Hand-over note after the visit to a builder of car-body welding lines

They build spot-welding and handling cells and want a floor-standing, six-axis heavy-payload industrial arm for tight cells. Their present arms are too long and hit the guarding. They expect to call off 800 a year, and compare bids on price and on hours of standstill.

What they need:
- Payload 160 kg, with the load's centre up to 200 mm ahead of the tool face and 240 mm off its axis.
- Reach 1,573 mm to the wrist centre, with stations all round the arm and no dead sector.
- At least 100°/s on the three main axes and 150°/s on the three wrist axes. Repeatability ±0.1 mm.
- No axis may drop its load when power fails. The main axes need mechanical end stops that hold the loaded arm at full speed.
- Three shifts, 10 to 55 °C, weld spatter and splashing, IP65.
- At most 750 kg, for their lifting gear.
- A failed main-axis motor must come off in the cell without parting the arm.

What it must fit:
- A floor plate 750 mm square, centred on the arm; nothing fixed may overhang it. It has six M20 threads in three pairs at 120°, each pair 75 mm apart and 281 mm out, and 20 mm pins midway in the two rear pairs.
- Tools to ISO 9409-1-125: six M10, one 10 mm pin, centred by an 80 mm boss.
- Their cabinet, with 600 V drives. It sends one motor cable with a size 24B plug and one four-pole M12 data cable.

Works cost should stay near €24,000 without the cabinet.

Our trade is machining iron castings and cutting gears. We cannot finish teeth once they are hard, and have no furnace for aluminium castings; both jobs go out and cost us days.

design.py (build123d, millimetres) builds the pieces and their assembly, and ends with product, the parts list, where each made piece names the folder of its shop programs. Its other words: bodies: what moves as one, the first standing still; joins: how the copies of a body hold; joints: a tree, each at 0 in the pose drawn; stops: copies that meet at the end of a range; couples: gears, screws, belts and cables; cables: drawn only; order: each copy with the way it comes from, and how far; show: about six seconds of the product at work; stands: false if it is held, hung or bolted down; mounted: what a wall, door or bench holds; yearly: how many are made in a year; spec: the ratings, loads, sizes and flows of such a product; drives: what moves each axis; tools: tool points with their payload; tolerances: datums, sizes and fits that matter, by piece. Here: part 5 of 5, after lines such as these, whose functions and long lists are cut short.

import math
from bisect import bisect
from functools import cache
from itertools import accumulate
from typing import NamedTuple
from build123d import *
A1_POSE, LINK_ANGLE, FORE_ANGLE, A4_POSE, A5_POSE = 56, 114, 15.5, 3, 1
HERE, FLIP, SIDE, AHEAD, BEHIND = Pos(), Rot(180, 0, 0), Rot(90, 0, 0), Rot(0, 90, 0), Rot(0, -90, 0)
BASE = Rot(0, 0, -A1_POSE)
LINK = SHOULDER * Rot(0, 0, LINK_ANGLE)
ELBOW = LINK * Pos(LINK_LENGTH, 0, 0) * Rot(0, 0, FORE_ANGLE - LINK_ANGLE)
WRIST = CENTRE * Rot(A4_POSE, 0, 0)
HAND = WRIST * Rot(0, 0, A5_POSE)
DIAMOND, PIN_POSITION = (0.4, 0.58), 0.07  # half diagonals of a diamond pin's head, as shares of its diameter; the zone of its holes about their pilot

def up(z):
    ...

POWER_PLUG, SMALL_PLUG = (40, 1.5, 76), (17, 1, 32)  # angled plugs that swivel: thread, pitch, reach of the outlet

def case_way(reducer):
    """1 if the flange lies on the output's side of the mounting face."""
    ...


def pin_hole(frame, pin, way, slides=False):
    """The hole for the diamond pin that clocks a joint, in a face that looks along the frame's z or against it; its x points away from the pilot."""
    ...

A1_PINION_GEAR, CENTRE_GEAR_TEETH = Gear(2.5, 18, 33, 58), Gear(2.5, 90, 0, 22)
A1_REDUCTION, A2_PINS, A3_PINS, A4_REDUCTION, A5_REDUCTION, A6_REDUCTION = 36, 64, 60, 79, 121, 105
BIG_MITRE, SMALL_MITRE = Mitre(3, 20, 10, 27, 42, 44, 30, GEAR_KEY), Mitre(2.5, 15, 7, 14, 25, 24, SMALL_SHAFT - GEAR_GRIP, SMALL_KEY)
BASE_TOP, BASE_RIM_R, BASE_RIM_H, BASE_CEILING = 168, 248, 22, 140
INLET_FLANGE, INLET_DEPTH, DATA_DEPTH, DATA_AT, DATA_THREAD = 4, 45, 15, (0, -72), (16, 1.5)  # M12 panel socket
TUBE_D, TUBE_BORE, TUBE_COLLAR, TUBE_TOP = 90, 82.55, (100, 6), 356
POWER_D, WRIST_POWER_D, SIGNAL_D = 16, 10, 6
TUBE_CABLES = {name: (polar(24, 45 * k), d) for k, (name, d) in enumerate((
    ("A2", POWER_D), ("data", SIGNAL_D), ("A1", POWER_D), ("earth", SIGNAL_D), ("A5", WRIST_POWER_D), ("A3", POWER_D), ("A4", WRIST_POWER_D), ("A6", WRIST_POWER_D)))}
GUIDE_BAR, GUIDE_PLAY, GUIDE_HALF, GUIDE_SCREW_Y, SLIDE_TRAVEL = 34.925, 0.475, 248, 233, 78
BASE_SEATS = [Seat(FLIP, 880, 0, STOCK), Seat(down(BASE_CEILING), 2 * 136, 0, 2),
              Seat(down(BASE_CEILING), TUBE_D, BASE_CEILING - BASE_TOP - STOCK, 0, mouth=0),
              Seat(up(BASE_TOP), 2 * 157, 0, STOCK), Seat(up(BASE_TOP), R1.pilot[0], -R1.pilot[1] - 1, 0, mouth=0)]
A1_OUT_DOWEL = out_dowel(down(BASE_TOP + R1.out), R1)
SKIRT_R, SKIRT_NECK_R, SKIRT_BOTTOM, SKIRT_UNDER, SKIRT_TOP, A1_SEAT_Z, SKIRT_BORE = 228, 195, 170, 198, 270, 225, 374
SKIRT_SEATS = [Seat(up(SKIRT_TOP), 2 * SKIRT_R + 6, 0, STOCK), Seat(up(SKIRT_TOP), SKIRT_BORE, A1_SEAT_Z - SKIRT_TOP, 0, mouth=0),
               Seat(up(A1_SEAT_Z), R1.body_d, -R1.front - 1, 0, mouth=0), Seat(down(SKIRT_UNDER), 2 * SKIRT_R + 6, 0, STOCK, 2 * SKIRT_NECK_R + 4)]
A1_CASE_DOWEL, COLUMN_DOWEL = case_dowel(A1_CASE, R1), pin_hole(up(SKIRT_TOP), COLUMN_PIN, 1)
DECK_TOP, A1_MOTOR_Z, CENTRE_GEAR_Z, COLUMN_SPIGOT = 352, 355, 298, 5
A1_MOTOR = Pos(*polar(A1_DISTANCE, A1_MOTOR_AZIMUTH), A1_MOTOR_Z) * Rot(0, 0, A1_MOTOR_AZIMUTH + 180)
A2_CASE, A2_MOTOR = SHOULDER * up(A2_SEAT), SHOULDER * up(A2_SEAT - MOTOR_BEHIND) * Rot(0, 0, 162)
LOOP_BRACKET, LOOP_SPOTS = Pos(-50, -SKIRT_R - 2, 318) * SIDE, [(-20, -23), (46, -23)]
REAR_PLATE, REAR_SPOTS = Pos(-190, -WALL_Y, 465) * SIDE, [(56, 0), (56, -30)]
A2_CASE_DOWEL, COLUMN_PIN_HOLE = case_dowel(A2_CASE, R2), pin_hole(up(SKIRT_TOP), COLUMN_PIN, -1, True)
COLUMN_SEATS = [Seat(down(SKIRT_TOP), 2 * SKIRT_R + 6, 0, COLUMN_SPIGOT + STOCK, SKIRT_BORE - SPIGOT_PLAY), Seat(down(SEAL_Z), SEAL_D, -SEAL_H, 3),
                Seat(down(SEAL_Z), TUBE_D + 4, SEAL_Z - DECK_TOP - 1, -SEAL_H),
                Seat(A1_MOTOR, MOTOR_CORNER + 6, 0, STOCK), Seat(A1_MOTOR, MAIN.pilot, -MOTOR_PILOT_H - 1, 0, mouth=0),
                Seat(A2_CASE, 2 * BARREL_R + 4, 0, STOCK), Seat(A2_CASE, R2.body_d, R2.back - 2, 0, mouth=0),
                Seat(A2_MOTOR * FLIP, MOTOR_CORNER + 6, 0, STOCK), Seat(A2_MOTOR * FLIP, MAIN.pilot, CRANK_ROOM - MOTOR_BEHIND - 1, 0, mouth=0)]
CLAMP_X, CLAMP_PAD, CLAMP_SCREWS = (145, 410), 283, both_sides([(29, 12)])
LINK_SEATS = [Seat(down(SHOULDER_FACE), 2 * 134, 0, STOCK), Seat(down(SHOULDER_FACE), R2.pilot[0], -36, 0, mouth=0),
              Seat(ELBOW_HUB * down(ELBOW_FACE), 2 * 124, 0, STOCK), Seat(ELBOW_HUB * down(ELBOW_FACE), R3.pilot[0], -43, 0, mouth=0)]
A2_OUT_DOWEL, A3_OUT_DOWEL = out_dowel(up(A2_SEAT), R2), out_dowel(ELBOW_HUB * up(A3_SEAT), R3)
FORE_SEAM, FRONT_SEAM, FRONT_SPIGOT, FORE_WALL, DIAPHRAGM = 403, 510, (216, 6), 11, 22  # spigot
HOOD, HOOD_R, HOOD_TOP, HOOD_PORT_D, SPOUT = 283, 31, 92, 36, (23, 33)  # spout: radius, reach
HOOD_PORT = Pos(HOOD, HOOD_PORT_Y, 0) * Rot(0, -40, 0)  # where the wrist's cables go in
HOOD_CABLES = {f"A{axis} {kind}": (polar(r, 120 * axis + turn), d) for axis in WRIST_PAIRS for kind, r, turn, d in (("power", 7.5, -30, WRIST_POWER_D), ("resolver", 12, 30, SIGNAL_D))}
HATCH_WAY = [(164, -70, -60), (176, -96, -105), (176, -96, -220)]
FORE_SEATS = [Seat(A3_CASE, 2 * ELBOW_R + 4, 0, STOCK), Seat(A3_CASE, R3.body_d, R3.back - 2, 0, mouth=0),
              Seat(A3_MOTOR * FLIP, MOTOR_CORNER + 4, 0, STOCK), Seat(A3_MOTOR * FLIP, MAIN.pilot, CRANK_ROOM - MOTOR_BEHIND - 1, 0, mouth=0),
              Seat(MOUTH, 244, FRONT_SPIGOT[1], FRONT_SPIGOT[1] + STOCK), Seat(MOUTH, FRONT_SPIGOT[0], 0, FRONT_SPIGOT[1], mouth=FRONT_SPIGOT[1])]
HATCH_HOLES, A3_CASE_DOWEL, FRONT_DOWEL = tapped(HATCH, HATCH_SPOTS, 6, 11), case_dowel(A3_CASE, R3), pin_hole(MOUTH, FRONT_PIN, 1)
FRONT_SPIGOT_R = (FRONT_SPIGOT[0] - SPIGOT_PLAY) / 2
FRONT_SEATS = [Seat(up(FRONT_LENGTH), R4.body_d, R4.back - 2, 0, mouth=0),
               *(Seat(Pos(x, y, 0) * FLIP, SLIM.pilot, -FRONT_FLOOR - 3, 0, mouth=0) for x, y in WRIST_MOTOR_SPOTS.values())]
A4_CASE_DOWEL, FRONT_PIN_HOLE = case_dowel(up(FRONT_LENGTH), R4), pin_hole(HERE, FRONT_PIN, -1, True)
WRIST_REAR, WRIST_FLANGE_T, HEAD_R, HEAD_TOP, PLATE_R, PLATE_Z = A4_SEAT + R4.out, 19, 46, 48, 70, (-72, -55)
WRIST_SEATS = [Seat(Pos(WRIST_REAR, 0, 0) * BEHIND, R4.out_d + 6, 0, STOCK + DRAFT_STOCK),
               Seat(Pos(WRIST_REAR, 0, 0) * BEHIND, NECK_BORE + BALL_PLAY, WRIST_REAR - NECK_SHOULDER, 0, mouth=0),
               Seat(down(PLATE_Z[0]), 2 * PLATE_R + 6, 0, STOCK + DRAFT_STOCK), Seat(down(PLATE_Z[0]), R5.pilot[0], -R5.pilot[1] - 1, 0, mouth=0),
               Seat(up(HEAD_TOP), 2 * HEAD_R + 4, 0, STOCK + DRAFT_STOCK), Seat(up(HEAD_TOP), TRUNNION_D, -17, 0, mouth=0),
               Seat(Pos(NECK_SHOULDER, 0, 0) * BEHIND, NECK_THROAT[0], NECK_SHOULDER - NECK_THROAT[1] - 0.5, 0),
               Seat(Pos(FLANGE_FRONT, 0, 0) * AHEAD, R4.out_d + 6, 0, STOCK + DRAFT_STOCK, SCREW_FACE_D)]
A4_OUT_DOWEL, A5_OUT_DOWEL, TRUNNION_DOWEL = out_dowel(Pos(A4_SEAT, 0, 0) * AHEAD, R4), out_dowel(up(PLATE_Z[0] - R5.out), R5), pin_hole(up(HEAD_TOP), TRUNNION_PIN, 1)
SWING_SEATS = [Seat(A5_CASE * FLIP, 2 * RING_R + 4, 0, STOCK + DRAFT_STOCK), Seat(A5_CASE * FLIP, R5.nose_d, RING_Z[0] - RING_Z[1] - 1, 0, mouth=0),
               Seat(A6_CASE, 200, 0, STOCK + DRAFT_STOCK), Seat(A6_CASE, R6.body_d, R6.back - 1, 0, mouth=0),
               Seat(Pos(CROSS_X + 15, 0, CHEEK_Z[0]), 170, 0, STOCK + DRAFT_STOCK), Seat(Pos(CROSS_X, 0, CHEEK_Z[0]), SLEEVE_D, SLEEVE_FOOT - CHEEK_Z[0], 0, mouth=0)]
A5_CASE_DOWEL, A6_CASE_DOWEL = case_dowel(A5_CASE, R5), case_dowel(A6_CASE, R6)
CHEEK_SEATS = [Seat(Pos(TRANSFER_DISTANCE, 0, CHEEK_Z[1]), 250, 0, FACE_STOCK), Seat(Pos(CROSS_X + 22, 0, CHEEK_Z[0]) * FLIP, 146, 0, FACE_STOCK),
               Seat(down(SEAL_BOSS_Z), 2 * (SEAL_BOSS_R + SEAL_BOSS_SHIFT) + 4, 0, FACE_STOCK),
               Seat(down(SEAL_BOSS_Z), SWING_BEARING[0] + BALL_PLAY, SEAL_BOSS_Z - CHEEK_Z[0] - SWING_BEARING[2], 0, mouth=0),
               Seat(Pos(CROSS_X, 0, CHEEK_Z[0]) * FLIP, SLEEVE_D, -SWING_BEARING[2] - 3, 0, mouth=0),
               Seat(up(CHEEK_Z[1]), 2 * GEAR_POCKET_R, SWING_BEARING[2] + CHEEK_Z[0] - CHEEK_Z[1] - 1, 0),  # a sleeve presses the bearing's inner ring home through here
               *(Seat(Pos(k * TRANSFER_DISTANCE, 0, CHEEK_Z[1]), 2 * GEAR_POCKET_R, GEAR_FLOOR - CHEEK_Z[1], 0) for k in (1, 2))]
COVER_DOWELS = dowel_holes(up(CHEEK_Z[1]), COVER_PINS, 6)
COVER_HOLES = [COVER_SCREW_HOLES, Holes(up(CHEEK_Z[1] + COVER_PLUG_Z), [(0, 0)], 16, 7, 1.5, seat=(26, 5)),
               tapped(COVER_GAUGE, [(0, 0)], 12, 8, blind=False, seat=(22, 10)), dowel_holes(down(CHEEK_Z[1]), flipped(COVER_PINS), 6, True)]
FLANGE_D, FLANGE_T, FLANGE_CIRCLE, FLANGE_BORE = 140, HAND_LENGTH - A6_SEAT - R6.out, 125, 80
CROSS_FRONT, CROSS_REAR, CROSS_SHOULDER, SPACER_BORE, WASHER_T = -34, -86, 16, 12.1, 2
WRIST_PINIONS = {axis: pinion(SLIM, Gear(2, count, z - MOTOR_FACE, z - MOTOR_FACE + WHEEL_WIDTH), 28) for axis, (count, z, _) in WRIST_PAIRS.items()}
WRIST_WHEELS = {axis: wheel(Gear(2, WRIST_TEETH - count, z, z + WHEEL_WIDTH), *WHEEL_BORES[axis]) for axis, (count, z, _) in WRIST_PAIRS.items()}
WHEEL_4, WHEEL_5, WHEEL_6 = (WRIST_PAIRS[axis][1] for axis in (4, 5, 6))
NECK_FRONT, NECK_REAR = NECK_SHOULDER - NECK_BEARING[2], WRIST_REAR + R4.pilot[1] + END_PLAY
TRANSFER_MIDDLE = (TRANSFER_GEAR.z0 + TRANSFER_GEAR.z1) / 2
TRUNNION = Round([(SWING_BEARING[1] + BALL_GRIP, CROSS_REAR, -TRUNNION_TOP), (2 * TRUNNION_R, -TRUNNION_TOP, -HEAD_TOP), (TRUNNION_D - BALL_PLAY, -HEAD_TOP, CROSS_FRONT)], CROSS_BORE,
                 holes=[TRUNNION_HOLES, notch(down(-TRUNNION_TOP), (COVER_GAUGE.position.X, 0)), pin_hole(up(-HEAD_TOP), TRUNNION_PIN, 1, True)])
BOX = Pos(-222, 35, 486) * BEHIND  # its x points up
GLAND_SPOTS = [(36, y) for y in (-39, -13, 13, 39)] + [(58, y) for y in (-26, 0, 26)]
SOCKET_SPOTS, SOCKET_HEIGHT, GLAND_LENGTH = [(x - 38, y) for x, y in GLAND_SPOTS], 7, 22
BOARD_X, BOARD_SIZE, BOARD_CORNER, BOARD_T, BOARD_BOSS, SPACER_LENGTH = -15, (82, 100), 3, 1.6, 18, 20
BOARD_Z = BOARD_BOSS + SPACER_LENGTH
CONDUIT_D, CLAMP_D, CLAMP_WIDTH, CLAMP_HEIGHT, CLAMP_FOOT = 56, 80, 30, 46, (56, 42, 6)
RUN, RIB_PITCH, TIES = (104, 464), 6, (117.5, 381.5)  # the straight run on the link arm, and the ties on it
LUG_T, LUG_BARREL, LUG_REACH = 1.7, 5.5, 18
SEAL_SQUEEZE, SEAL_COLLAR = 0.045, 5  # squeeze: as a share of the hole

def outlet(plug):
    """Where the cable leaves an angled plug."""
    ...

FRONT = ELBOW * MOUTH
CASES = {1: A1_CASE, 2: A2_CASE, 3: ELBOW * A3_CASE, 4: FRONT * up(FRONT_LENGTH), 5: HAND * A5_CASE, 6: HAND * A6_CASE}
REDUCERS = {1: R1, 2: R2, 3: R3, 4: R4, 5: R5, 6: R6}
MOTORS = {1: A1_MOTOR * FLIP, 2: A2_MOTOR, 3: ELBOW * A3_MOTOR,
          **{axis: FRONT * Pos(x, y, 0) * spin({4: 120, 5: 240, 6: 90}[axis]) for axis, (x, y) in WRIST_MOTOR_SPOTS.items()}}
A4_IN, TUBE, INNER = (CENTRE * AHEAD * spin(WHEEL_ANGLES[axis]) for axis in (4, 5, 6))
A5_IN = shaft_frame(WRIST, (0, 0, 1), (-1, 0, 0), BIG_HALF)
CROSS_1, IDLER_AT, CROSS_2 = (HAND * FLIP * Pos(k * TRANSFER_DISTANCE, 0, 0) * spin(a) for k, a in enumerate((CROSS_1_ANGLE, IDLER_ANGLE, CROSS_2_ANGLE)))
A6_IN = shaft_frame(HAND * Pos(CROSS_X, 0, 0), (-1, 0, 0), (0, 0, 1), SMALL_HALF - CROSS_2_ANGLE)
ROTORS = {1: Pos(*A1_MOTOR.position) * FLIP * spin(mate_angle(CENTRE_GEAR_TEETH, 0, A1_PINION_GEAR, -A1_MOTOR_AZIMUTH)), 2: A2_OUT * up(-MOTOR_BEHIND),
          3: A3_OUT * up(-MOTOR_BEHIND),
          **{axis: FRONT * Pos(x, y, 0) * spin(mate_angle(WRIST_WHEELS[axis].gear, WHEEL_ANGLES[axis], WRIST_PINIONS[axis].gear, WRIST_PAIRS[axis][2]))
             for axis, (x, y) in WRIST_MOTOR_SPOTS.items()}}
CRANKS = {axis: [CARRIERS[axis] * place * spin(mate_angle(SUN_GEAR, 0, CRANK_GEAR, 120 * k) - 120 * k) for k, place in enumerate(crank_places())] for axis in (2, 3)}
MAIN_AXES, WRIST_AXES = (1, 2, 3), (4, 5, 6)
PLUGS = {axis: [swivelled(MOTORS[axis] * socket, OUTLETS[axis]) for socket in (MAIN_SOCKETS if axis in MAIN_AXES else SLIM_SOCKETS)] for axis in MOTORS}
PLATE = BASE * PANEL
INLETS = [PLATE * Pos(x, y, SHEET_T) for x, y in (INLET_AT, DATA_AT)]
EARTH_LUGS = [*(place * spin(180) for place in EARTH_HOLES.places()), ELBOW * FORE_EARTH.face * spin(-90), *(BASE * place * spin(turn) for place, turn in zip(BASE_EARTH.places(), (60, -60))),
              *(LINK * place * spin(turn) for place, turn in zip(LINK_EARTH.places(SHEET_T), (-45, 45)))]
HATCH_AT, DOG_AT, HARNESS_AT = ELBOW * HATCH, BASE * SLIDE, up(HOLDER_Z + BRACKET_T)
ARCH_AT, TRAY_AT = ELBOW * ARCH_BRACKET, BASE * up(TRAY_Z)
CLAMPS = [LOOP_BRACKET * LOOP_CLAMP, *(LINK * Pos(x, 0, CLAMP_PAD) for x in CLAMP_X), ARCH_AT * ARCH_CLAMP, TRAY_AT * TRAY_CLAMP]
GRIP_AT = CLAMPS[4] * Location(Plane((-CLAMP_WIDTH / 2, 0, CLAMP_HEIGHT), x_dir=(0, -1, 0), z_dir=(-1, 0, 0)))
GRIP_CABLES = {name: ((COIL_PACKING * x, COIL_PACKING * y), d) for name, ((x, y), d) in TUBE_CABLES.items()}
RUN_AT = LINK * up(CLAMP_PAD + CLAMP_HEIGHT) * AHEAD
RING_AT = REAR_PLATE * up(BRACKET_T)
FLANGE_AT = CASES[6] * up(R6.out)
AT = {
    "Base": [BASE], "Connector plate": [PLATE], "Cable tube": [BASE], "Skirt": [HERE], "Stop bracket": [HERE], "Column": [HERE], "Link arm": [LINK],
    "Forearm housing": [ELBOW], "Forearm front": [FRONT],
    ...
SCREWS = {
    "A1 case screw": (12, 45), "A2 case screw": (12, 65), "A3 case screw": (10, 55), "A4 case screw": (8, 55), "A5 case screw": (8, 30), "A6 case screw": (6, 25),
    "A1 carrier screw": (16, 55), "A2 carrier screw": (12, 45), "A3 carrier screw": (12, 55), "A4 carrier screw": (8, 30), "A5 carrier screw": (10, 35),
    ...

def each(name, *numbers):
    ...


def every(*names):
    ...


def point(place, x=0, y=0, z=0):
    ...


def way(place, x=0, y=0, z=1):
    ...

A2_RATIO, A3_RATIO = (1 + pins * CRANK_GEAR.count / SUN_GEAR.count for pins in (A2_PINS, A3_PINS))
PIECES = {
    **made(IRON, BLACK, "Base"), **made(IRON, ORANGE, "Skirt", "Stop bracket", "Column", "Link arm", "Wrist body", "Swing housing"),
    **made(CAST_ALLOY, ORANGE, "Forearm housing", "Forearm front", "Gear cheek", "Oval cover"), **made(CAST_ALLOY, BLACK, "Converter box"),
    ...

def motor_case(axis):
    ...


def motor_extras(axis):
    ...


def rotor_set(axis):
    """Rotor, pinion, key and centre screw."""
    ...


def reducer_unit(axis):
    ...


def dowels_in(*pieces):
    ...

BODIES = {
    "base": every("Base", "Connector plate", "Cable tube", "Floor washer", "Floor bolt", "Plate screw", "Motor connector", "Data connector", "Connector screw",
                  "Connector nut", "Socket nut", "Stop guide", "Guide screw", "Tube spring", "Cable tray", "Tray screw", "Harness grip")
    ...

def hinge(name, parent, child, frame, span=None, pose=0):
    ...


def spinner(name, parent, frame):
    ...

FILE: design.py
# The controller ends every range, and keeps the folded arm off box, column and floor. Buffers stand just beyond the ranges of A1, A2, A3 and A5
JOINTS = [
    hinge("A1", "base", "column", up(A1_SEAT_Z), (-185, 185), A1_POSE),
    hinge("A2", "column", "link arm", A2_CASE * FLIP, (-145, 45), -LINK_ANGLE),
    hinge("A3", "link arm", "forearm", CASES[3] * FLIP, (-130, 145), LINK_ANGLE - FORE_ANGLE),
    hinge("A4", "forearm", "wrist", CASES[4], (-350, 350), A4_POSE),
    hinge("A5", "wrist", "hand", WRIST, (-120, 120), A5_POSE),
    hinge("A6", "hand", "flange", FLANGE_AT, (-350, 350)),
    {**hinge("stop dog", "base", "stop dog", DOG_AT, (-SLIDE_TRAVEL, SLIDE_TRAVEL)), "type": "slide"},
    spinner("centre gear", "column", up(CENTRE_GEAR_Z)), spinner("A1 rotor", "column", A1_MOTOR), spinner("A2 rotor", "column", A2_MOTOR * FLIP),
    spinner("A3 rotor", "forearm", MOTORS[3] * FLIP),
    *(spinner(f"A{axis} crank {k + 1}", "link arm", place * FLIP) for axis in CRANKS for k, place in enumerate(CRANKS[axis])),
    *(spinner(f"A{axis} rotor", "forearm", ROTORS[axis]) for axis in WRIST_AXES),
    spinner("A4 input", "forearm", A4_IN * up(WHEEL_4)), spinner("tube shaft", "wrist", TUBE * up(NECK_FRONT)), spinner("A5 input", "wrist", A5_IN * up(-BIG_MITRE.back)),
    spinner("inner shaft", "wrist", INNER * up(NECK_FRONT)), spinner("cross shaft 1", "hand", CROSS_1 * up(CROSS_FRONT)),
    spinner("idler", "hand", IDLER_AT * up(TRANSFER_MIDDLE)),
    spinner("cross shaft 2", "hand", CROSS_2 * up(CROSS_FRONT)), spinner("A6 input", "hand", A6_IN * up(-SMALL_MITRE.back)),
]


def couple(follows, drive, ratio, follower, driver, **more):
    return {"follows": follows, "drive": drive, "ratio": ratio, "between": [follower, driver], **more}


def wrist_step(axis):
    return WRIST_WHEELS[axis].gear.count / WRIST_PINIONS[axis].gear.count


# The wrist is coupled: to hold A5 and A6, their motors also turn with A4, and that of A6 with A5. A couple has one drive, so these ratios hold
# while the axes before them rest
COUPLES = [
    couple("centre gear", "A1", -A1_REDUCTION, "A1 reducer input-1", "A1 reducer carrier-1", unit=True),
    couple("A1 rotor", "centre gear", -CENTRE_GEAR_TEETH.count / A1_PINION_GEAR.count, "A1 pinion-1", "Centre gear-1"),
    *(couple(f"A2 crank {k}", "A2", -A2_PINS, f"A2 reducer crank-{k}", "A2 reducer carrier-1", unit=True) for k in (1, 2, 3)),
    *(couple(f"A3 crank {k}", "A3", A3_PINS, f"A3 reducer crank-{k}", "A3 main bearing-1", unit=True) for k in (1, 2, 3)),
    couple("A2 rotor", "A2", A2_RATIO, "Input pinion-1", "A2 reducer crank-1", planet=True),
    couple("A3 rotor", "A3", -A3_RATIO, "Input pinion-2", "A3 reducer crank-1", planet=True),
    couple("A4 input", "A4", A4_REDUCTION, "A4 reducer input-1", "A4 reducer carrier-1", unit=True),
    couple("A4 rotor", "A4 input", -wrist_step(4), "A4 pinion-1", "A4 wheel-1"),
    couple("A5 input", "A5", -A5_REDUCTION, "A5 reducer input-1", "A5 reducer case-1", unit=True),
    couple("tube shaft", "A5 input", -1, "Large mitre gear-1", "Large mitre gear-2"),
    couple("A5 rotor", "tube shaft", -wrist_step(5), "A5 pinion-1", "A5 wheel-1"),
    couple("A6 input", "A6", -A6_REDUCTION, "A6 reducer input-1", "A6 reducer carrier-1", unit=True),
    couple("cross shaft 2", "A6 input", -1, "Small mitre gear-3", "Small mitre gear-4"),
    couple("idler", "cross shaft 2", -1, "Idler gear-1", "Transfer gear-2"),
    couple("cross shaft 1", "idler", -1, "Transfer gear-1", "Idler gear-1"),
    couple("inner shaft", "cross shaft 1", -1, "Small mitre gear-1", "Small mitre gear-2"),
    couple("A6 rotor", "inner shaft", -wrist_step(6), "A6 pinion-1", "A6 wheel-1"),
]
PRESSED = [
    ("Cable tube-1", "Base-1"), ("Tube seal-1", "Column-1"), ("A4 wheel-1", "A4 reducer input-1"), ("A5 wheel-1", "Tube shaft-1"), ("A6 wheel-1", "Inner shaft-1"),
    ("Tube needle bearing-1", "A4 reducer input-1"),
    ("Large mitre gear-1", "Tube shaft-1"), ("Bearing sleeve-1", "Swing housing-1"),
    ("Idler pin-1", "Gear cheek-1"), ("Harness seal-1", "Harness holder-1"), ("Hood grommet-1", "Forearm housing-1"),
    ("Harness grip-1", "Conduit clamp-5"), *((copy, "Stop guide-1") for copy in each("Tube spring")),
    *zip(each("Small mitre gear"), ("Inner shaft-1", "Cross shaft-1", "Cross shaft-2", "A6 reducer input-1")),
    *((copy, "Tube shaft-1") for copy in every("Needle bearing", "Neck bearing inner ring")),
    *zip(each("Cross bearing inner ring"), ("Cross shaft-1", "Cross shaft-1", "Cross shaft-2", "Cross shaft-2")),
    ("Cross bearing outer ring-5", "Idler gear-1"), ("Swing bearing inner ring-1", "Trunnion-1"), ("Swing seal-1", "Gear cheek-1"),
    *((copy, f"{host}-1") for host in PIECES for copy in dowels_in(host)),
]


def put(copies, frame=None, travel=0):
    """Copies that come in along the frame's z; without a frame, the first of a group."""
    copies = [copies] if isinstance(copies, str) else copies
    return {"put": copies, **({"from": way(frame), "travel": travel} if frame else {})}


def fit(name, *numbers, travel=None):
    """Copies that come in along their own z: screws, nuts, keys, plugs and covers."""
    return put(each(name, *numbers), AT[name][numbers[0] - 1 if numbers else 0], travel or SCREWS.get(name, (0, 20))[1] + 10)


def pinned(piece):
    """A piece's dowels, each pressed in along its own axis."""
    return [fit(name, int(k), travel=20) for name, k in (copy.rsplit("-", 1) for copy in dowels_in(piece))]


def group(name, frame, travel, *steps):
    return [{"group": name, "steps": [step for item in steps for step in (item if isinstance(item, list) else [item])]}, put("@" + name, frame, travel)]


def pinion_steps(axis):
    rotor, pinion_copy, key, screw = rotor_set(axis)
    return [*group(f"A{axis} pinion", ROTORS[axis], 130, put(pinion_copy), put(key, ROTORS[axis] * AHEAD, 15)), put(screw, ROTORS[axis], 130)]


def motor_steps(axis):
    seal, power, signal, *screws = motor_extras(axis)
    steps = [put(motor_case(axis) + rotor_set(axis)[:1]), put(seal, MOTORS[axis], 15)]
    if axis in MAIN_AXES:
        return group(f"A{axis} motor", MOTORS[axis] * FLIP, 260, *steps, pinion_steps(axis)) + [put(screws, MOTORS[axis] * FLIP, 40), put([power, signal], PLUGS[axis][0], 11)]
    return group(f"A{axis} motor", MOTORS[axis] * FLIP, 30, *steps) + [put(screws, MOTORS[axis], 130), *pinion_steps(axis)]

def through_hatch():
    """The wrist motors' plugs are put on by hand through the open hatch, the farthest first."""
    spots = {copy: (ELBOW.inverse() * place).position for axis in WRIST_AXES for copy, place in zip(motor_extras(axis)[1:3], PLUGS[axis])}
    corners = {copy: [spot, spot - Vector(10, 0, 0), *map(Vector, HATCH_WAY)] for copy, spot in spots.items()}
    return [{"put": [copy], "path": [way(ELBOW, *(b - a)) for a, b in zip(corners[copy], corners[copy][1:])]} for copy in sorted(spots, key=lambda copy: -spots[copy].Z)]


def reducer_steps(axis, *more, travel=100):
    frame = CASES[axis] if case_way(REDUCERS[axis]) > 0 else CASES[axis] * FLIP
    return group(f"A{axis} reducer", frame, travel, put(reducer_unit(axis)), put(f"A{axis} O-ring-1", frame * FLIP, 120), *more) + [fit(f"A{axis} case screw")]


def bearing(name, k):
    return [f"{name} bearing {part} ring-{k}" for part in ("inner", "outer")]


def cross_steps(k, frame, housing):
    shaft = group(f"cross shaft {k}", frame, 100, put(f"Cross shaft-{k}"), put(f"Small shim-{k}", frame, 20), fit("Small key", k + 2),
                  put(f"Small mitre gear-{k + 1}", frame, 20))
    return group(f"cartridge {k}", frame * FLIP, 90, put(housing), put(bearing("Cross", 2 * k - 1), frame, 15), put(f"Cross spacer-{k}", frame * FLIP, 50),
                 put(bearing("Cross", 2 * k), frame * FLIP, 15), shaft, put(f"Gear spacer-{k}", frame * FLIP, 20), fit("Transfer key", k))


def clamp_steps(k, nuts=()):
    return [fit("Conduit clamp", k, travel=60), fit("Clamp screw", 2 * k - 1, 2 * k), *([fit("Clamp nut", *nuts, travel=14)] if nuts else [])]


def plugs(*numbers):
    return [fit("Pipe plug", k, travel=30) for k in numbers]


BACKWARD = FRONT * FLIP
# The cables go in with their seals, plugs and lugs, and the gear rooms are filled last; neither is among the steps
ORDER = [
    put("Base-1"), *pinned("Base"), *plugs(10),
    *group("connectors", PLATE, 60, put("Connector plate-1"), put(every("Motor connector", "Data connector"), PLATE, 55), fit("Connector screw", travel=45),
           fit("Connector nut"), fit("Socket nut")),
    fit("Plate screw"),
    *group("trailing stop", HERE, 100, put("Stop guide-1"), group("dog", DOG_AT, 320, put("Stop dog-1"), put(each("Slide strip"), DOG_AT, 125)),
           fit("Tube spring", 1, travel=120), fit("Tube spring", 2, travel=120)), fit("Guide screw"),
    *group("turntable", HERE, 30,
           put("Skirt-1"), pinned("Skirt"), fit("Neck plug"), fit("Zeroing gauge", 1, travel=55), reducer_steps(1, fit("A1 carrier O-ring"), travel=120),
           put("Centre gear-1", HERE, 20), fit("Centre gear screw"), fit("Column O-ring", travel=70),
           group("column", HERE, 120, put("Column-1"), pinned("Column"), put("Tube seal-1", FLIP, 110)),
           fit("Skirt screw"), put("Stop bracket-1", FLIP, 60), fit("Stop screw")),
    fit("A1 carrier screw", travel=200), put("Cable tube-1", FLIP, 370), fit("Earth lug", 4, 5, travel=150), fit("Earth screw", 4, 5, travel=150),
    fit("Harness holder"), fit("Holder screw", 5, 6), fit("Harness seal"),
    *group("tray", FLIP, 120, put("Cable tray-1"), clamp_steps(5, (5, 6)), fit("Harness grip", travel=40)), fit("Tray screw"),
    fit("Floor washer"), fit("Floor bolt", travel=70),
    fit("Pipe plug", 1, 2, 3, travel=320), fit("Earth lug", 1, 2, travel=280), fit("Earth screw", 1, 2, travel=280), *reducer_steps(2), *motor_steps(2), *motor_steps(1),
    fit("Buffer", 1), fit("Buffer", 2), fit("Lug screw", travel=35), fit("Pipe plug", 4, travel=120), *plugs(5), fit("Zeroing gauge", 2, travel=50),
    *group("box", HERE, 60,
           put("Converter box-1"), fit("Cable gland"), fit("Board spacer", travel=100), fit("Converter board", travel=80), fit("Board screw", travel=110),
           fit("Lid gasket"), fit("Box lid"), fit("Lid screw"), put("Box bracket-1", BOX * FLIP, 40), fit("Box screw")), fit("Bracket screw", 3, 4),
    *group("rear holder", REAR_PLATE, 40, put("Rear plate-1"), fit("Conduit ring"), fit("Ring screw"), fit("Ring nut")), fit("Holder screw", 1, 2),
    *group("loop holder", LOOP_BRACKET, 40, put("Loop bracket-1"), clamp_steps(1, (1, 2))), fit("Bracket screw", 1, 2),
    *group("link arm", LINK, 120, put("Link arm-1"), pinned("Link arm"), fit("Elbow buffer", 1), fit("Elbow buffer", 2)), fit("A2 carrier screw", travel=170),
    *group("forearm", ELBOW * FLIP, 100, put("Forearm housing-1"), pinned("Forearm housing"), reducer_steps(3), motor_steps(3), plugs(6, 7), fit("Hood grommet"),
           fit("Earth lug", 3), fit("Earth screw", 3), fit("Zeroing gauge", 3, travel=50),
           group("arch holder", ARCH_AT, 40, put("Arch bracket-1"), clamp_steps(4, (3, 4))), fit("Holder screw", 3, 4)),
    fit("A3 carrier screw", travel=150), fit("Seam O-ring"),
    *group("wrist drive", FRONT, 270, put("Forearm front-1"), pinned("Forearm front"), plugs(8, 9), *(motor_steps(axis) for axis in WRIST_AXES)),
    fit("Front seal", travel=100), fit("Front screw", travel=140), *through_hatch(),
    fit("Hatch O-ring"), *group("hatch", HATCH_AT, 20, put("Hatch-1"), fit("Vent"), fit("Vent nut")), fit("Hatch screw"),
    *group("wrist", FRONT, 110,
           put("Wrist body-1"), pinned("Wrist body")[:1],
           group("shafts", BACKWARD, 140,
                 put("Tube shaft-1"), put("Needle bearing-1", FRONT, 20), put("Needle bearing-2", BACKWARD, 20), put(bearing("Neck", 1), FRONT, 60),
                 put("Neck spacer-1", BACKWARD, 180), put(bearing("Neck", 2), BACKWARD, 160),
                 put("Large shim-1", FRONT, 25), fit("Gear key", 2), put("Large mitre gear-1", FRONT, 25),
                 group("inner shaft", FRONT, 280, put("Inner shaft-1"), put("Gear spacer-3", FRONT, 25), put("Thrust bearing-1", FRONT, 25), fit("Small key", 2),
                       put("Small mitre gear-1", FRONT, 20))),
           group("A4 reducer", BACKWARD, 170, put(reducer_unit(4)), put("A4 O-ring-1", BACKWARD, 60), fit("A4 carrier O-ring"),
                 put("Tube needle bearing-1", BACKWARD, 20), fit("Gear key", 1), put("A4 wheel-1", BACKWARD, 20)), fit("A4 carrier screw", travel=240), pinned("Wrist body")[1:],
           fit("Wrist buffer", 1), fit("Wrist buffer", 2),
           fit("Small key", 6), put("A5 wheel-1", BACKWARD, 45), put("Thrust washer-1", BACKWARD, 25),
           fit("Small key", 1), put("A6 wheel-1", BACKWARD, 25)),
    fit("A4 case screw"),
    *group("hand", HAND * FLIP, 220,
           put("Swing housing-1"), pinned("Swing housing"), plugs(11, 12),
           reducer_steps(5, fit("A5 carrier O-ring", travel=60), put("Large shim-2", A5_IN, 25), fit("Gear key", 3), put("Large mitre gear-2", A5_IN, 25),
                         fit("Mitre washer"), fit("Mitre screw"), travel=110),
           reducer_steps(6, put("Small shim-3", A6_IN, 20), fit("Small key", 5), put("Small mitre gear-4", A6_IN, 20), travel=60),
           group("flange", FLANGE_AT, 30, put("Tool flange-1"), pinned("Tool flange")), fit("A6 carrier screw")),
    fit("A5 carrier screw", travel=160),
    fit("Trunnion O-ring"), *cross_steps(1, CROSS_1, "Trunnion-1"), fit("Trunnion screw"), *cross_steps(2, CROSS_2, "Bearing sleeve-1"),
    *group("cheek", HAND, 50, put("Gear cheek-1"), pinned("Gear cheek"), put(bearing("Swing", 1), HAND * FLIP, 30), fit("Swing seal"), put("Idler pin-1", HAND, 35),
           fit("Sleeve O-ring")),
    fit("Cheek seal"), fit("Cheek screw"),
    put(each("Transfer gear"), HAND, 25), *group("idler", HAND, 25, put("Idler gear-1"), put(bearing("Cross", 5), HAND, 15)),
    fit("End washer"), fit("Shaft end screw"),
    fit("Oval cover"), fit("Cover screw"), fit("Sealing ring"), fit("Oil plug"), fit("Zeroing gauge", 4, travel=55),
    *clamp_steps(2), fit("Clamp plate"), *clamp_steps(3), fit("Earth lug", 6, 7), fit("Earth screw", 6, 7),
    put("Conduit run-1", RUN_AT, 660), {"put": each("Cable tie"), "in_place": "tied"},
]


def gate(body, frame, at=(0, 0, 0), heading=(0, 0, 1), across=(0, 1, 0)):
    """A place that cables pass through: its z is their way, and its y lies toward across."""
    return body, frame * Location(Plane(at, x_dir=Vector(across).cross(Vector(heading)), z_dir=heading))


def lay(gates, spot=(0, 0)):
    return [[body, point(place, *spot), way(place)] for body, place in gates]


def cable(d, finish, *stretches):
    return {"d": d, "finish": finish, "through": [place for stretch in stretches for place in stretch]}


def through_clamp(body, clamp, heading=1):
    return [gate(body, clamp, (x * heading, 0, CLAMP_HEIGHT), (heading, 0, 0), (0, 0, 1)) for x in (-CLAMP_WIDTH / 2 - 1, CLAMP_WIDTH / 2 + 1)]


def along_link(x):
    return gate("link arm", LINK, (x, 0, CLAMP_PAD + CLAMP_HEIGHT), (1, 0, 0))


def into_plug(axis, which):
    sizes = POWER_PLUG if axis in MAIN_AXES and not which else SMALL_PLUG
    return lay([gate("column" if axis < 3 else "forearm", PLUGS[axis][which] * outlet(sizes), heading=(0, 0, -1))])


def passing(body, frame, at, heading):
    return [[body, point(frame, *at), way(frame, *Vector(heading).normalized())]]


def from_base(name, start=None):
    """From the base's connectors through the grip, once round the tray and up the tube in A1 to the holder on the column: 1 m between grip and holder takes A1's turn."""
    start = start or lay([gate("base", INLETS[0], (*INLET_PINS[name], -INLET_DEPTH), (0, 0, -1))])
    return start + lay(COIL, GRIP_CABLES[name][0]) + lay([gate("column", HARNESS_AT, (0, 0, z)) for z in (-14, SEAL_COLLAR)], TUBE_CABLES[name][0])


def from_board(k):
    """From a socket on the converter board out through its gland."""
    (x, y), (gland, _) = SOCKET_SPOTS[k], GLAND_SPOTS[k]
    top, bend = BOARD_Z + BOARD_T + SOCKET_HEIGHT, (gland - x) / 2
    stops = (((x, y, top), (0, 0, 1)), ((x + bend, y, top + bend + 4), (1, 0, 0)), ((gland, y, top), (0, 0, -1)), ((gland, y, -GLAND_LENGTH), (0, 0, -1)))
    return [place for at, heading in stops for place in passing("column", BOX, at, heading)]


def into_lug(body, k):
    return passing(body, EARTH_LUGS[k], (LUG_REACH, 0, LUG_BARREL / 2), (-1, 0, 0))


def turned_round(places):
    return [[body, at, [-v for v in heading]] for body, at, heading in places[::-1]]


GUARD_D = 66  # a braided sleeve keeps the cables off tray and tube, from the grip to the tube's end
COIL = [*(gate("base", GRIP_AT, (0, 0, z)) for z in (-CLAMP_WIDTH, SEAL_COLLAR)),
        *(gate("base", TRAY_AT, (x, y, GUARD_D / 2 + 0.5), heading, (0, 0, 1)) for (x, y), heading in (
            ((25, 125), (1, 0, 0)), ((138, 0), (0, -1, 0)), ((5, -135), (-1, 0, 0)), ((-122, -62), (0, 1, 0)))),
        gate("base", TRAY_AT, (-62, 0, GUARD_D / 2 + 6), (0.95, 0, 0.3), (0, 0, 1)), gate("base", BASE, (0, 0, BASE_CEILING - 10), across=(-1, 0, 0))]
LOOP_WAY = [gate("column", RING_AT, (0, 0, -10)), gate("column", RING_AT, (0, 0, 30)), gate("column", HERE, (-155, -210, 424), (0.4, -0.5, -0.9), (0, 0, 1)),
            *through_clamp("column", CLAMPS[0], -1),
            gate("column", HERE, (150, -375, 360), (1, -0.1, 0.15), (0, 0, 1)), gate("link arm", LINK, (10, 5, 350), (1, -0.4, -0.3), (0, 1, 0)), along_link(RUN[0])]
ARCH_WAY = [along_link(RUN[1]), gate("link arm", LINK, (572, -6, 329), (1, -0.25, 0)), gate("link arm", LINK, (656, -96, 318), (0.35, -0.9, -0.2), (1, 0.4, 0)),
            gate("forearm", ELBOW, (180, 72, 250), (0.55, -0.2, -0.82)), *through_clamp("forearm", CLAMPS[3], -1)]
SERVICE_LOOP = [gate("column", HERE, (-22, -26, 490), (-0.25, -0.1, 1), (1, 0, 0)), gate("column", HERE, (-95, -34, 580), (-1, -0.05, 0), (0, 0, 1)),
                gate("column", HERE, (-172, -40, 514), (-0.45, -0.45, -0.77), (-0.8, 0, 0.5))]
PORT_AT = ELBOW * HOOD_PORT
HOSE_WAY = [gate("forearm", ELBOW, (252, 58, 100), (-0.1, 0.3, -1)), gate("forearm", PORT_AT, (0, 0, SPOUT[1] + SEAL_COLLAR), (0, 0, -1))]
HOOD_WAY = [*HOSE_WAY, gate("forearm", PORT_AT, (0, 0, SPOUT[1] - 12), (0, 0, -1)), gate("forearm", PORT_AT, (0, -30, -7), (0, -1, 0), (0, 0, -1)),
            gate("forearm", ELBOW, (HOOD - 36, 8, 0), (-1, 0, 0), (0, -1, 0))]
INLET_PINS = {"A1": (0, -44), "A2": (0, -24), "A3": (0, -4), "A4": (-8, 14), "A5": (8, 14), "A6": (-8, 30), "earth": (6, 44)}
IN_CONDUIT = {"A3 power": (0, -14), "A3 resolver": (13, -9), "earth": (-13, -9), **{name: (0.82 * x, 0.82 * y + 8) for name, ((x, y), _) in HOOD_CABLES.items()}}
SHEATH, YELLOW = "#2a2c2e rubber", "yellow plastic"


def up_the_arm(name):
    return lay(LOOP_WAY + ARCH_WAY, IN_CONDUIT[name])


def into_forearm(axis, which):
    """Through the hood to a wrist motor; the way to the lowest one leads down between the plugs of the other two."""
    name, plug = f"A{axis} {'resolver' if which else 'power'}", into_plug(axis, which)
    x, _, z = (ELBOW.inverse() * Pos(*plug[0][1])).position
    over = passing("forearm", ELBOW, (x + 34, 22 - 8 * which, 0.7 * z), (-1, 0, z / 100))
    return up_the_arm(name) + lay(HOOD_WAY, HOOD_CABLES[name][0]) + over + (passing("forearm", ELBOW, (x, -20, 0.8 * z), (0, -1, 0)) if axis == 6 else []) + plug


def over_elbow(x):
    return passing("forearm", ELBOW, (216 + x, 78, 70), (-0.4, 0.3, -1)) + passing("forearm", ELBOW, (165 + x, 100, -30), (-0.6, 0, -0.8))


# Supply, from the cabinet through the two connectors on the base:
# - 600 V from six servo drives to the motor connector. One power cable runs to each motor: A1 to A3 19 A, 50 A peak, in 4 x 6 mm2 on pins of 70 A;
#   A4 to A6 7.5 A, 19 A peak, in 4 x 1.5 mm2 on pins of 25 A and 20 A.
# - 24 V, 6 A from the cabinet's brake outputs: a pair in each power cable opens that motor's brake.
# - 24 V, 0.5 A and RS-485 on the data connector: the data cable feeds the converter board through its fuse; the board makes 15 V, 5 V and 3.3 V.
# - Each resolver and winding thermistor: its own screened cable to a socket of the converter board, which excites it with 7 V and reads it.
# - Earth, 6 mm2: from the motor connector to the base, and from there to column, link arm and forearm; each lug has its own screw and a seat that is masked from paint.
# The stop buttons are on cabinet and pendant: they cut the drives and the brake supply.
CABLES = [
    cable(CONDUIT_D - 1, "black plastic", lay(LOOP_WAY[1:])), cable(CONDUIT_D - 1, "black plastic", lay(ARCH_WAY)), cable(HOOD_PORT_D + 2, "black plastic", lay(HOSE_WAY)),
    cable(GUARD_D, "#3a3d40 plastic", lay([*COIL[1:], gate("column", HERE, (0, 0, TUBE_TOP))])),
    cable(POWER_D, SHEATH, from_base("A1"), into_plug(1, 0)),
    cable(POWER_D, SHEATH, from_base("A2"), passing("column", HERE, (66, 30, 478), (0.8, 0.35, 0.5)), into_plug(2, 0)),
    cable(POWER_D, SHEATH, from_base("A3"), lay(SERVICE_LOOP, IN_CONDUIT["A3 power"]), up_the_arm("A3 power"), over_elbow(0), into_plug(3, 0)),
    *(cable(WRIST_POWER_D, SHEATH, from_base(f"A{axis}"), lay(SERVICE_LOOP, IN_CONDUIT[f"A{axis} power"]), into_forearm(axis, 0)) for axis in WRIST_AXES),
    cable(SIGNAL_D, SHEATH, from_base("data", lay([gate("base", INLETS[1], (0, 0, -DATA_DEPTH), (0, 0, -1))]) + passing("base", BASE, (-150, -15, 84), (0.5, 0.85, 0))),
          passing("column", HERE, (-70, 0, 500), (-0.8, -0.1, 0.6)), turned_round(from_board(6))),
    cable(SIGNAL_D, SHEATH, from_board(3), passing("column", HERE, (-130, 20, 490), (0.8, -0.5, -0.3)), passing("column", HERE, (-66, 14, 490), (1, 0.1, 0.2)),
          into_plug(1, 1)),
    cable(SIGNAL_D, SHEATH, from_board(2), passing("column", HERE, (-110, -5, 470), (1, -0.3, -0.3)), passing("column", HERE, (70, 50, 445), (1, 0.6, 0)),
          into_plug(2, 1)),
    cable(SIGNAL_D, SHEATH, from_board(0), passing("column", HERE, (-172, -36, 490), (-0.2, -0.8, -0.55)), up_the_arm("A3 resolver"), over_elbow(-14), into_plug(3, 1)),
    *(cable(SIGNAL_D, SHEATH, from_board(k), passing("column", HERE, (-165 + 7 * n, -16, 505), (0, -0.8, -0.6)), into_forearm(axis, 1))
      for n, (axis, k) in enumerate(zip(WRIST_AXES, (1, 4, 5)))),
    cable(SIGNAL_D, YELLOW, lay([gate("base", INLETS[0], (*INLET_PINS["earth"], -INLET_DEPTH), (0, 0, -1))]), passing("base", BASE, (-130, 10, 102), (0.2, -1, 0)),
          passing("base", BASE, (-85, -85, 100), (1, 0, 0.1)), passing("base", BASE, (-58, -58, 122), (-0.1, 0.8, 0.6)), into_lug("base", 3)),
    cable(SIGNAL_D, YELLOW, from_base("earth", turned_round(into_lug("base", 4))), passing("column", HERE, (-70, -35, 535), (-1, -0.3, 0)),
          passing("column", HERE, (-165, 0, 420), (-0.1, 0.1, -1)), into_lug("column", 1)),
    cable(SIGNAL_D, YELLOW, turned_round(into_lug("column", 0)), passing("column", HERE, (-178, -30, 415), (-0.2, -0.1, 1)), lay(LOOP_WAY + ARCH_WAY[:1], IN_CONDUIT["earth"]),
          passing("link arm", LINK, (RUN[1] + 34, 4, CLAMP_PAD + 22), (0, 0, -1)), into_lug("link arm", 5)),
    cable(SIGNAL_D, YELLOW, turned_round(into_lug("link arm", 6)), lay(ARCH_WAY[1:], IN_CONDUIT["earth"]), passing("forearm", ELBOW, (230, 64, 50), (-0.1, 0.1, -1)),
          into_lug("forearm", 2)),
]

# Rated and peak torque in N m, and speed in degrees a second, at each joint; the ratios are 180, 193, 181, 181, 187 and 121.
RATINGS = {1: (3100, 7700, 123), 2: (4900, 12000, 114), 3: (3100, 7700, 120), 4: (990, 2200, 179), 5: (990, 2200, 172), 6: (500, 1250, 219)}
PAYLOAD = 160
PIN_HOLES = {"Base": [A1_OUT_DOWEL], "Skirt": [A1_CASE_DOWEL, COLUMN_DOWEL], "Column": [A2_CASE_DOWEL, COLUMN_PIN_HOLE], "Link arm": [A2_OUT_DOWEL, A3_OUT_DOWEL],
             "Forearm housing": [A3_CASE_DOWEL, FRONT_DOWEL], "Forearm front": [A4_CASE_DOWEL, FRONT_PIN_HOLE], "Wrist body": [A4_OUT_DOWEL, A5_OUT_DOWEL, TRUNNION_DOWEL],
             "Trunnion": TRUNNION.holes[-1:], "Swing housing": [A5_CASE_DOWEL, A6_CASE_DOWEL], "Gear cheek": [COVER_DOWELS], "Oval cover": COVER_HOLES[-1:],
             **{f"A{axis} reducer case": [pin_hole(HERE, reducer.case_pin, -case_way(reducer))] for axis, reducer in REDUCERS.items()},
             **{f"A{axis} reducer carrier": [pin_hole(up(reducer.out), reducer.out_pin, 1)] for axis, reducer in REDUCERS.items()}}
PILOTS = {"Base": BASE_SEATS, "Skirt": SKIRT_SEATS, "Column": COLUMN_SEATS, "Link arm": LINK_SEATS, "Forearm housing": FORE_SEATS, "Forearm front": FRONT_SEATS,
          "Wrist body": WRIST_SEATS, "Swing housing": SWING_SEATS, "Gear cheek": CHEEK_SEATS}
SPIGOTS = {"Column": [(Pos(COLUMN_SEATS[0].inner / 2, 0, SKIRT_TOP - COLUMN_SPIGOT / 2), [-0.06, 0])],
           "Forearm front": [(Pos(FRONT_SPIGOT_R, 0, FRONT_SPIGOT[1] / 2), "h6")], "Trunnion": [(Pos(TRUNNION.outside[-1][0] / 2, 0, (CROSS_FRONT - HEAD_TOP) / 2), "h6")]}


def close_sizes(name):
    """Pin holes lie true to their pilot; a bore that a spigot or bearing enters is H7."""
    return ([{"at": point(place, z=-holes.depth / 2), "position": PIN_POSITION} for holes in PIN_HOLES[name] for place in holes.places()]
            + [{"at": point(seat.face, z=seat.mouth - 2), "d": seat.d, "size": "H7"} for seat in PILOTS.get(name, []) if seat.mouth is not None]
            + [{"at": point(place), "size": size} for place, size in SPIGOTS.get(name, [])])


product = {
    "name": "Six-axis heavy payload industrial robot arm",
    "yearly": 800,
    "pieces": PIECES,
    "bodies": BODIES,
    "joins": [[a, b, "press"] for a, b in PRESSED] + [["Conduit run-1", clamp, "clamp"] for clamp in each("Conduit clamp", 2, 3)]
    + [[tie, "Conduit run-1", "tie"] for tie in each("Cable tie")] + [[strip, "Stop dog-1", "glue"] for strip in each("Slide strip")],
    "joints": JOINTS,
    "stops": [{"joint": "stop dog", "at": side * SLIDE_TRAVEL, "between": ["Stop dog-1", f"Tube spring-{k}"]} for k, side in ((1, 1), (2, -1))],
    "couples": COUPLES,
    # The A6 motor turns with A4 as well as with A5
    "drives": [{"joint": f"A{axis}", "by": [motor_case(axis)[1], rotor_set(axis)[0]], "rated": rated, "peak": peak, "speed": speed, "brake": True,
                **({"with": f"A{axis - 1}"} if axis > 4 else {})}
               for axis, (rated, peak, speed) in RATINGS.items()],
    "tools": [{"on": "Tool flange-1", "at": point(FLANGE_AT, z=FLANGE_T), "payload_kg": PAYLOAD}],
    "tolerances": {name: {"features": close_sizes(name)} for name in PIN_HOLES},
    "cables": CABLES,
    "order": ORDER,
    "show": [{"move": {"A1": -35, "A2": 35, "A3": -25, "A4": 0, "A5": -30}, "seconds": 1.3}, {"move": {"A2": 62, "A3": -22, "A5": -57, "A6": 90}, "seconds": 0.8},
             {"move": {"A2": 30, "A3": -30}, "seconds": 0.7}, {"move": {"A1": 55, "A2": 40, "A3": -45, "A4": 90, "A5": 66, "A6": -170}, "seconds": 1.7},
             {"move": {"A1": 0, "A2": 0, "A3": 0, "A4": 0, "A5": 0, "A6": 0}, "seconds": 1.5}],
    "stands": False,
    "mounted": every("Base", "Floor bolt"),
    "spec": {"grams": 677000, "ip": 65, "ambient": 55, "volts": 600, "watts": 6000},
}
